Hand-over note: belt grinder spare, after the customer visit

The customer supplies spares for a family of trade bench grinders. The abrasive belt runs over a flat steel platen, and its back wears the steel hollow and heats up. They want a replaceable slip strip that lies on the platen behind the belt and wears in its place. They expect to sell 5,000 a year.

**What it fits**
- Platen: flat steel, 290 x 100 mm, square corners, flat within 0.05 mm. The strip must cover all of it. Owners won't drill it or have it damaged.
- Belt: 100 x 1220 mm, running lengthwise at 19 m/s, driven by a 1.5 kW motor.
- The belt may be lifted by 2.5 mm at most. Nothing may stand above the sliding face.

**What it must do**
- Take a hard push of 150 N on a 50 x 50 mm patch, and stay where it was put.
- Drag on the belt by no more than 40 N at that push, or the motor labours.
- When new and fitted, be level within 0.4 mm from highest to lowest point, platen error included.
- Work dry, from a 5 °C workshop up to a platen at 100 °C.
- Show the user that it is worn out before the belt reaches steel.

**How it is sold and fitted**
- Spares go out singly as letters, so one strip may weigh 60 g at most as supplied, without its packet.
- It may lie in a dusty workshop drawer for months and must still fit properly.
- The owner fits it by hand with the belt off.

**Cost:** no more than €4 each, bagged, at our door.

We know of no standard for the strip itself. The grinder's own guards stay as they are.

---

**What the belt does to the strip**

The hard push is the case to design for. 150 N on 50 x 50 mm is 150 / 2,500 = 0.06 MPa, or 60 kPa. That is light for almost any solid backed by steel, so crushing won't choose the material. Sliding will. The drag limit of 40 N at 150 N means a friction coefficient of at most 40 / 150 = 0.27, with no oil. At 19 m/s, 40 N costs 760 W, half the motor's rating, so I want to be well below it.

The strip has two jobs: to slide on top and to stay put underneath. Both must fit within 2.5 mm of height and 60 g.

**What slides**

A solid graphite plate is the obvious dry slider. At the full 2.5 mm it would weigh 29 x 10 x 0.25 cm x 1.8 g/cm³ = 130 g. Cut down to 60 g it would be about 1.15 mm thick, and a brittle plate 290 mm long and that thin will not survive the post.

Plain PTFE sheet has low enough friction. But pressure times speed is 0.06 MPa x 19 m/s = 1.1 MPa·m/s, more than ten times what unfilled PTFE is usually allowed. It also needs an etched back before anything will stick to it. Graphite is worked hard at that figure too, so the life of the coat has to be tested, but a graphite coat can bare fresh flakes as its binder wears.

So I choose flake graphite in a resin binder, carried on something flexible. I call for 65% graphite by weight, friction of 0.2 at most and a binder that lasts 150 °C. The drag is then 0.2 x 150 = 30 N, and the friction heat is 30 x 19 = 570 W.

The carrier could be thin steel. At 0.3 mm it weighs 68 g before any coat. At 0.2 mm it weighs 46 g and leaves 14 g for everything else. Cotton canvas of 400 g/m² weighs 12 g over the same area, and the first graphite soaks into its weave and locks there. The canvas is 0.6 mm thick, with its warp along the belt's run, because that is the way the drag pulls.

The canvas also tells the user when to stop. When weave shows through the graphite at any spot, the strip is finished, and there is still canvas and whatever holds it down between belt and steel.

I make the coat 0.9 mm thick, at 900 g/m². Doubling the life with a second layer of cloth would need at least 2 x 1.5 = 3.0 mm, which is over the height limit. A thicker single coat could use the 6 g that I have left, about 0.2 mm more, though the thick end of the tolerance already needs nearly 5 g of it. But people grind in one favourite place, and the hollow there grows as deep as the coat. I would sooner have the strip changed at 0.9 mm.

**What holds it down**

Screws are out, since the platen may not be drilled. A clip at the end where the belt arrives would take the drag, but it would stand above the sliding face or need something to grip at the platen's end, and the rest of the cloth could ripple under the belt. Adhesive over the whole back needs no room at the ends and keeps the cloth flat.

Liquid glue applied by the owner would put its thickness, and so the level of the face, in the owner's hands. I use a double-sided tape: acrylic adhesive on both sides of a polyester carrier, 0.2 mm in all. It is to last 120 °C, against a platen at 100 °C, and to hold 12 kPa in shear on steel at 100 °C.

The mean shear is 30 N / (290 x 100 mm²) = 1.0 kPa, which looks ample. The worst place is less comfortable. If all the drag went straight down under the 50 x 50 mm patch, the shear there would be 30 / 2,500 = 12 kPa, the whole of the rating. The canvas spreads the pull to its surroundings, and spreading over twice the area already halves it. I can't say from a line of sums how far it spreads, so this goes to test on a hot platen.

For the months in the drawer, the adhesive needs a cover. A siliconised kraft liner, 0.2 mm thick, stays on until the strip is fitted.

**The stack and the outline**

| Ply | Thickness | Mass of one strip |
| --- | --- | --- |
| Graphite coat | 0.9 mm | 28.2 g |
| Cotton canvas | 0.6 mm | 12.6 g |
| Tape | 0.2 mm | 7.5 g |
| Liner | 0.2 mm | 5.6 g |
| As supplied | 1.9 mm | 54 g |

With the liner off, 1.7 mm goes on the platen.

The outline is the platen's 290 x 100 mm with 3 mm to trim on every side, so 296 x 106 mm, with square corners. A strip cut to the platen's own size and laid by hand 1 mm off line would leave 1 mm of steel bare. Rounded corners would resist peeling better, but would leave steel bare. The adhesive must run right out to the edge where the belt arrives, because a loose lip there is what the belt would catch. I leave the edges raw. A hem would stand above the face, and binder and adhesive hold the yarns.

**Cutting, at 5,000 a year**

The year's strips take about 167 m² of cloth with the cutting waste, far too little to justify a coating line. So I buy graphite cloth with its tape and liner already laminated on, by the roll. The other way is to buy cloth and tape apart, cut both and lay them up by hand. At one minute each that is 83 hours a year, with open adhesive in graphite dust and edges that don't line up. That settles it: one bought laminate and one cut.

A steel-rule die cuts all four plies in one stroke, which leaves them flush. At 30 strokes a minute, a year's cutting takes under three hours. A laser needs no die, but it chars the binder along the edge.

The die asks for one thickness and a plain outline. I order the roll slit to 112 mm and feed 299 mm a stroke, which leaves a 3 mm web round the blank and removes the slit edges. That uses 31,376 / (299 x 112) = 94% of the stock. A pull tab on the liner would spoil the single flush cut, so there is none, and the owner starts the liner with a fingernail.

There is nothing to assemble. The roll is checked for thickness and mass and warmed to 24 °C, because cold coating cracks. It is fed graphite up with the warp along the feed, blanked, checked for size, and bagged flat with the liner on.

To fit a strip, the owner takes off the belt, scrapes and degreases the platen, peels the liner, lays the strip from the end where the belt arrives with 3 mm over on every side, presses it down with a block, and trims it flush with the platen's edges with a sharp knife.

**Check against the brief**

- Covers the platen: met as long as every edge is laid within 3 mm of its line. The blank has (296 - 290) / 2 = 3 mm to spare at each end and (106 - 100) / 2 = 3 mm at each side, and is trimmed flush with the platen once stuck down. That costs a wider roll and 4 g.
- Belt lifted 2.5 mm at most: met, 1.7 mm, or 1.85 mm at the thick end of the tolerance.
- Nothing above the sliding face: met, no fixings or hems.
- Push of 150 N: met for pressure, 60 kPa with steel behind it. Staying put is to be tested, since local shear could approach the tape's 12 kPa.
- Drag of 40 N at most: met at the friction limit I order to, 30 N.
- Level within 0.4 mm when new: met on the ordered tolerance. ±0.15 mm over one strip is 0.30 mm, plus 0.05 mm for the platen, so 0.35 mm. The tolerance is measured with the liner on, so I will check a fitted strip as well.
- 5 to 100 °C: to be tested. The tape and coat are ordered for 120 and 150 °C, but cloth and tape insulate, so most of the friction heat must leave with the belt, and the face temperature needs measuring. A cold strip must be warmed to room temperature before fitting.
- Shows wear before steel: to be tested. 0.8 mm of canvas and tape remain when the coat is gone, but the belt hides the face, so that must outlast the time between belt changes, when the owner looks.
- 60 g: met, 54 g with the 3 mm to trim on every side. An extra 0.15 mm of coat would make it (1,720 + 150) g/m² x 0.296 m x 0.106 m = 59 g.
- Months in a drawer: to be tested. The liner covers the whole adhesive face, but the strip should be kept flat and dry.
- Fitted by hand, platen undamaged: met in layout, no holes. How cleanly old adhesive comes off is to be tested. So is the trimming, which must neither score the steel nor lift the edge where the belt arrives.
- €4: not costed.

Some weak points remain. The adhesive needs about three days to reach full strength, so a strip worked hard at once is at more risk. The belt could tear it loose at the user's hands, so freshly fitted strips must pass the hot-platen test, if need be with a faster-gripping tape that may come off less cleanly. The model below has neither this tape nor the conducting link that I call for further on, and both must be settled before release. Oil or coolant softens the binder and lifts the tape. Graphite dust conducts and must be vacuumed away from the motor and switch. Against shock, both must also be sealed on every grinder the strip is sold for, so the packet says that it is only for grinders built that way and lists them. The customer has to say before release which those are, and it may rule out some of the family. The tape insulates, so the strip gives static no path to earth. A spark can jerk a hand into the belt, so the face needs a conducting link to the platen. That need is missed. I have still to work out how the link gets past canvas and tape without weakening the hold or standing above the face, and it must then be tested on a running grinder.

design.py (build123d, millimetres) builds the pieces and their assembly, and ends with product, the parts list, where each made piece names the folder of its shop programs. Its other words: bodies: what moves as one, the first standing still; order: each copy with the way it comes from, and how far; part_of: the larger machine; carries: the load of its use; yearly: how many are made in a year; spec: the ratings, loads, sizes and flows of such a product.

FILE: design.py
"""Self-adhesive graphite slip strip for the platen of a belt grinder.

The liner is peeled off, the tape bonds the cloth to the platen, the overhang
is trimmed flush, and the back of the abrasive belt slides along the graphite face.
"""
from build123d import *

PLATEN_LENGTH = 290  # along the belt's run and the canvas's warp
PLATEN_WIDTH = 100   # that of a 100 x 1220 (4 x 48 inch) abrasive belt
TRIM = 3             # over on every side, cut flush with the platen once stuck down
LENGTH = PLATEN_LENGTH + 2 * TRIM
WIDTH = PLATEN_WIDTH + 2 * TRIM

PUSH = 150      # N, work pressed hard on the belt
FRICTION = 0.2  # belt's back on graphite
PLATEN_C = 100  # under hard grinding

# The roll stock comes coated and laminated. Its plies from the sliding face down
PLIES = [
    {"ply": "sliding coat", "mm": 0.9, "g_per_m2": 900,
     "grade": f"natural flake graphite, 65% by weight in resin binder, lasting 150 C, friction {FRICTION} at most"},
    {"ply": "canvas", "mm": 0.6, "g_per_m2": 400,
     "grade": "X-weight cotton, warp along the roll"},
    {"ply": "tape", "mm": 0.2, "g_per_m2": 240,
     "grade": f"acrylic adhesive on both sides of polyester, lasting 120 C, 12 kPa in shear on steel at {PLATEN_C} C"},
    {"ply": "liner", "mm": 0.2, "g_per_m2": 180,
     "grade": "the tape's own tan siliconised kraft paper, left on until the strip is fitted"},
]
HEIGHT = round(sum(ply["mm"] for ply in PLIES), 2)
HEIGHT_TOL = 0.15  # plus or minus over one strip, so that the belt grinds evenly
GRAMS = round(sum(ply["g_per_m2"] for ply in PLIES) * LENGTH * WIDTH / 1e6)


def make_graphite_cloth():
    """Sliding face up. One cut through all plies leaves them flush, with adhesive out to every edge."""
    with BuildPart() as cloth:
        with BuildSketch():
            Rectangle(LENGTH, WIDTH)
        extrude(amount=HEIGHT)
    return cloth.part


if __name__ == "__main__":
    assembly = Compound(children=[
        Location((0, 0, 0)) * make_graphite_cloth(),  # Graphite cloth-1
    ])

product = {
    "name": "Graphite slip strip for a belt grinder",
    "yearly": 5000,
    "part_of": "belt grinder",
    "pieces": {
        "Graphite cloth": {"folder": "graphite_cloth", "material": "fabric", "finish": "#565553 graphite",
                           "stock": "self-adhesive graphite cloth on its liner"},
    },
    "bodies": {"strip": ["Graphite cloth-1"]},
    "order": [{"put": ["Graphite cloth-1"]}],
    "carries": [{"on": ["Graphite cloth-1"], "newtons": PUSH}],
    "spec": {
        "size": [LENGTH, WIDTH, HEIGHT],
        "grams": GRAMS,
        "celsius": [5, PLATEN_C],  # from a cold workshop to the hot platen
        "mates": [["Graphite cloth-1", "abrasive belt 100 x 1220", [0, 0, HEIGHT], [0, 0, 1]],
                  ["Graphite cloth-1", "flat grinder platen 290 x 100", [0, 0, 0], [0, 0, -1]]],
        "loads": [{"on": "Graphite cloth-1", "newtons": FRICTION * PUSH, "way": [1, 0, 0], "at": [0, 0, HEIGHT]}],
    },
}
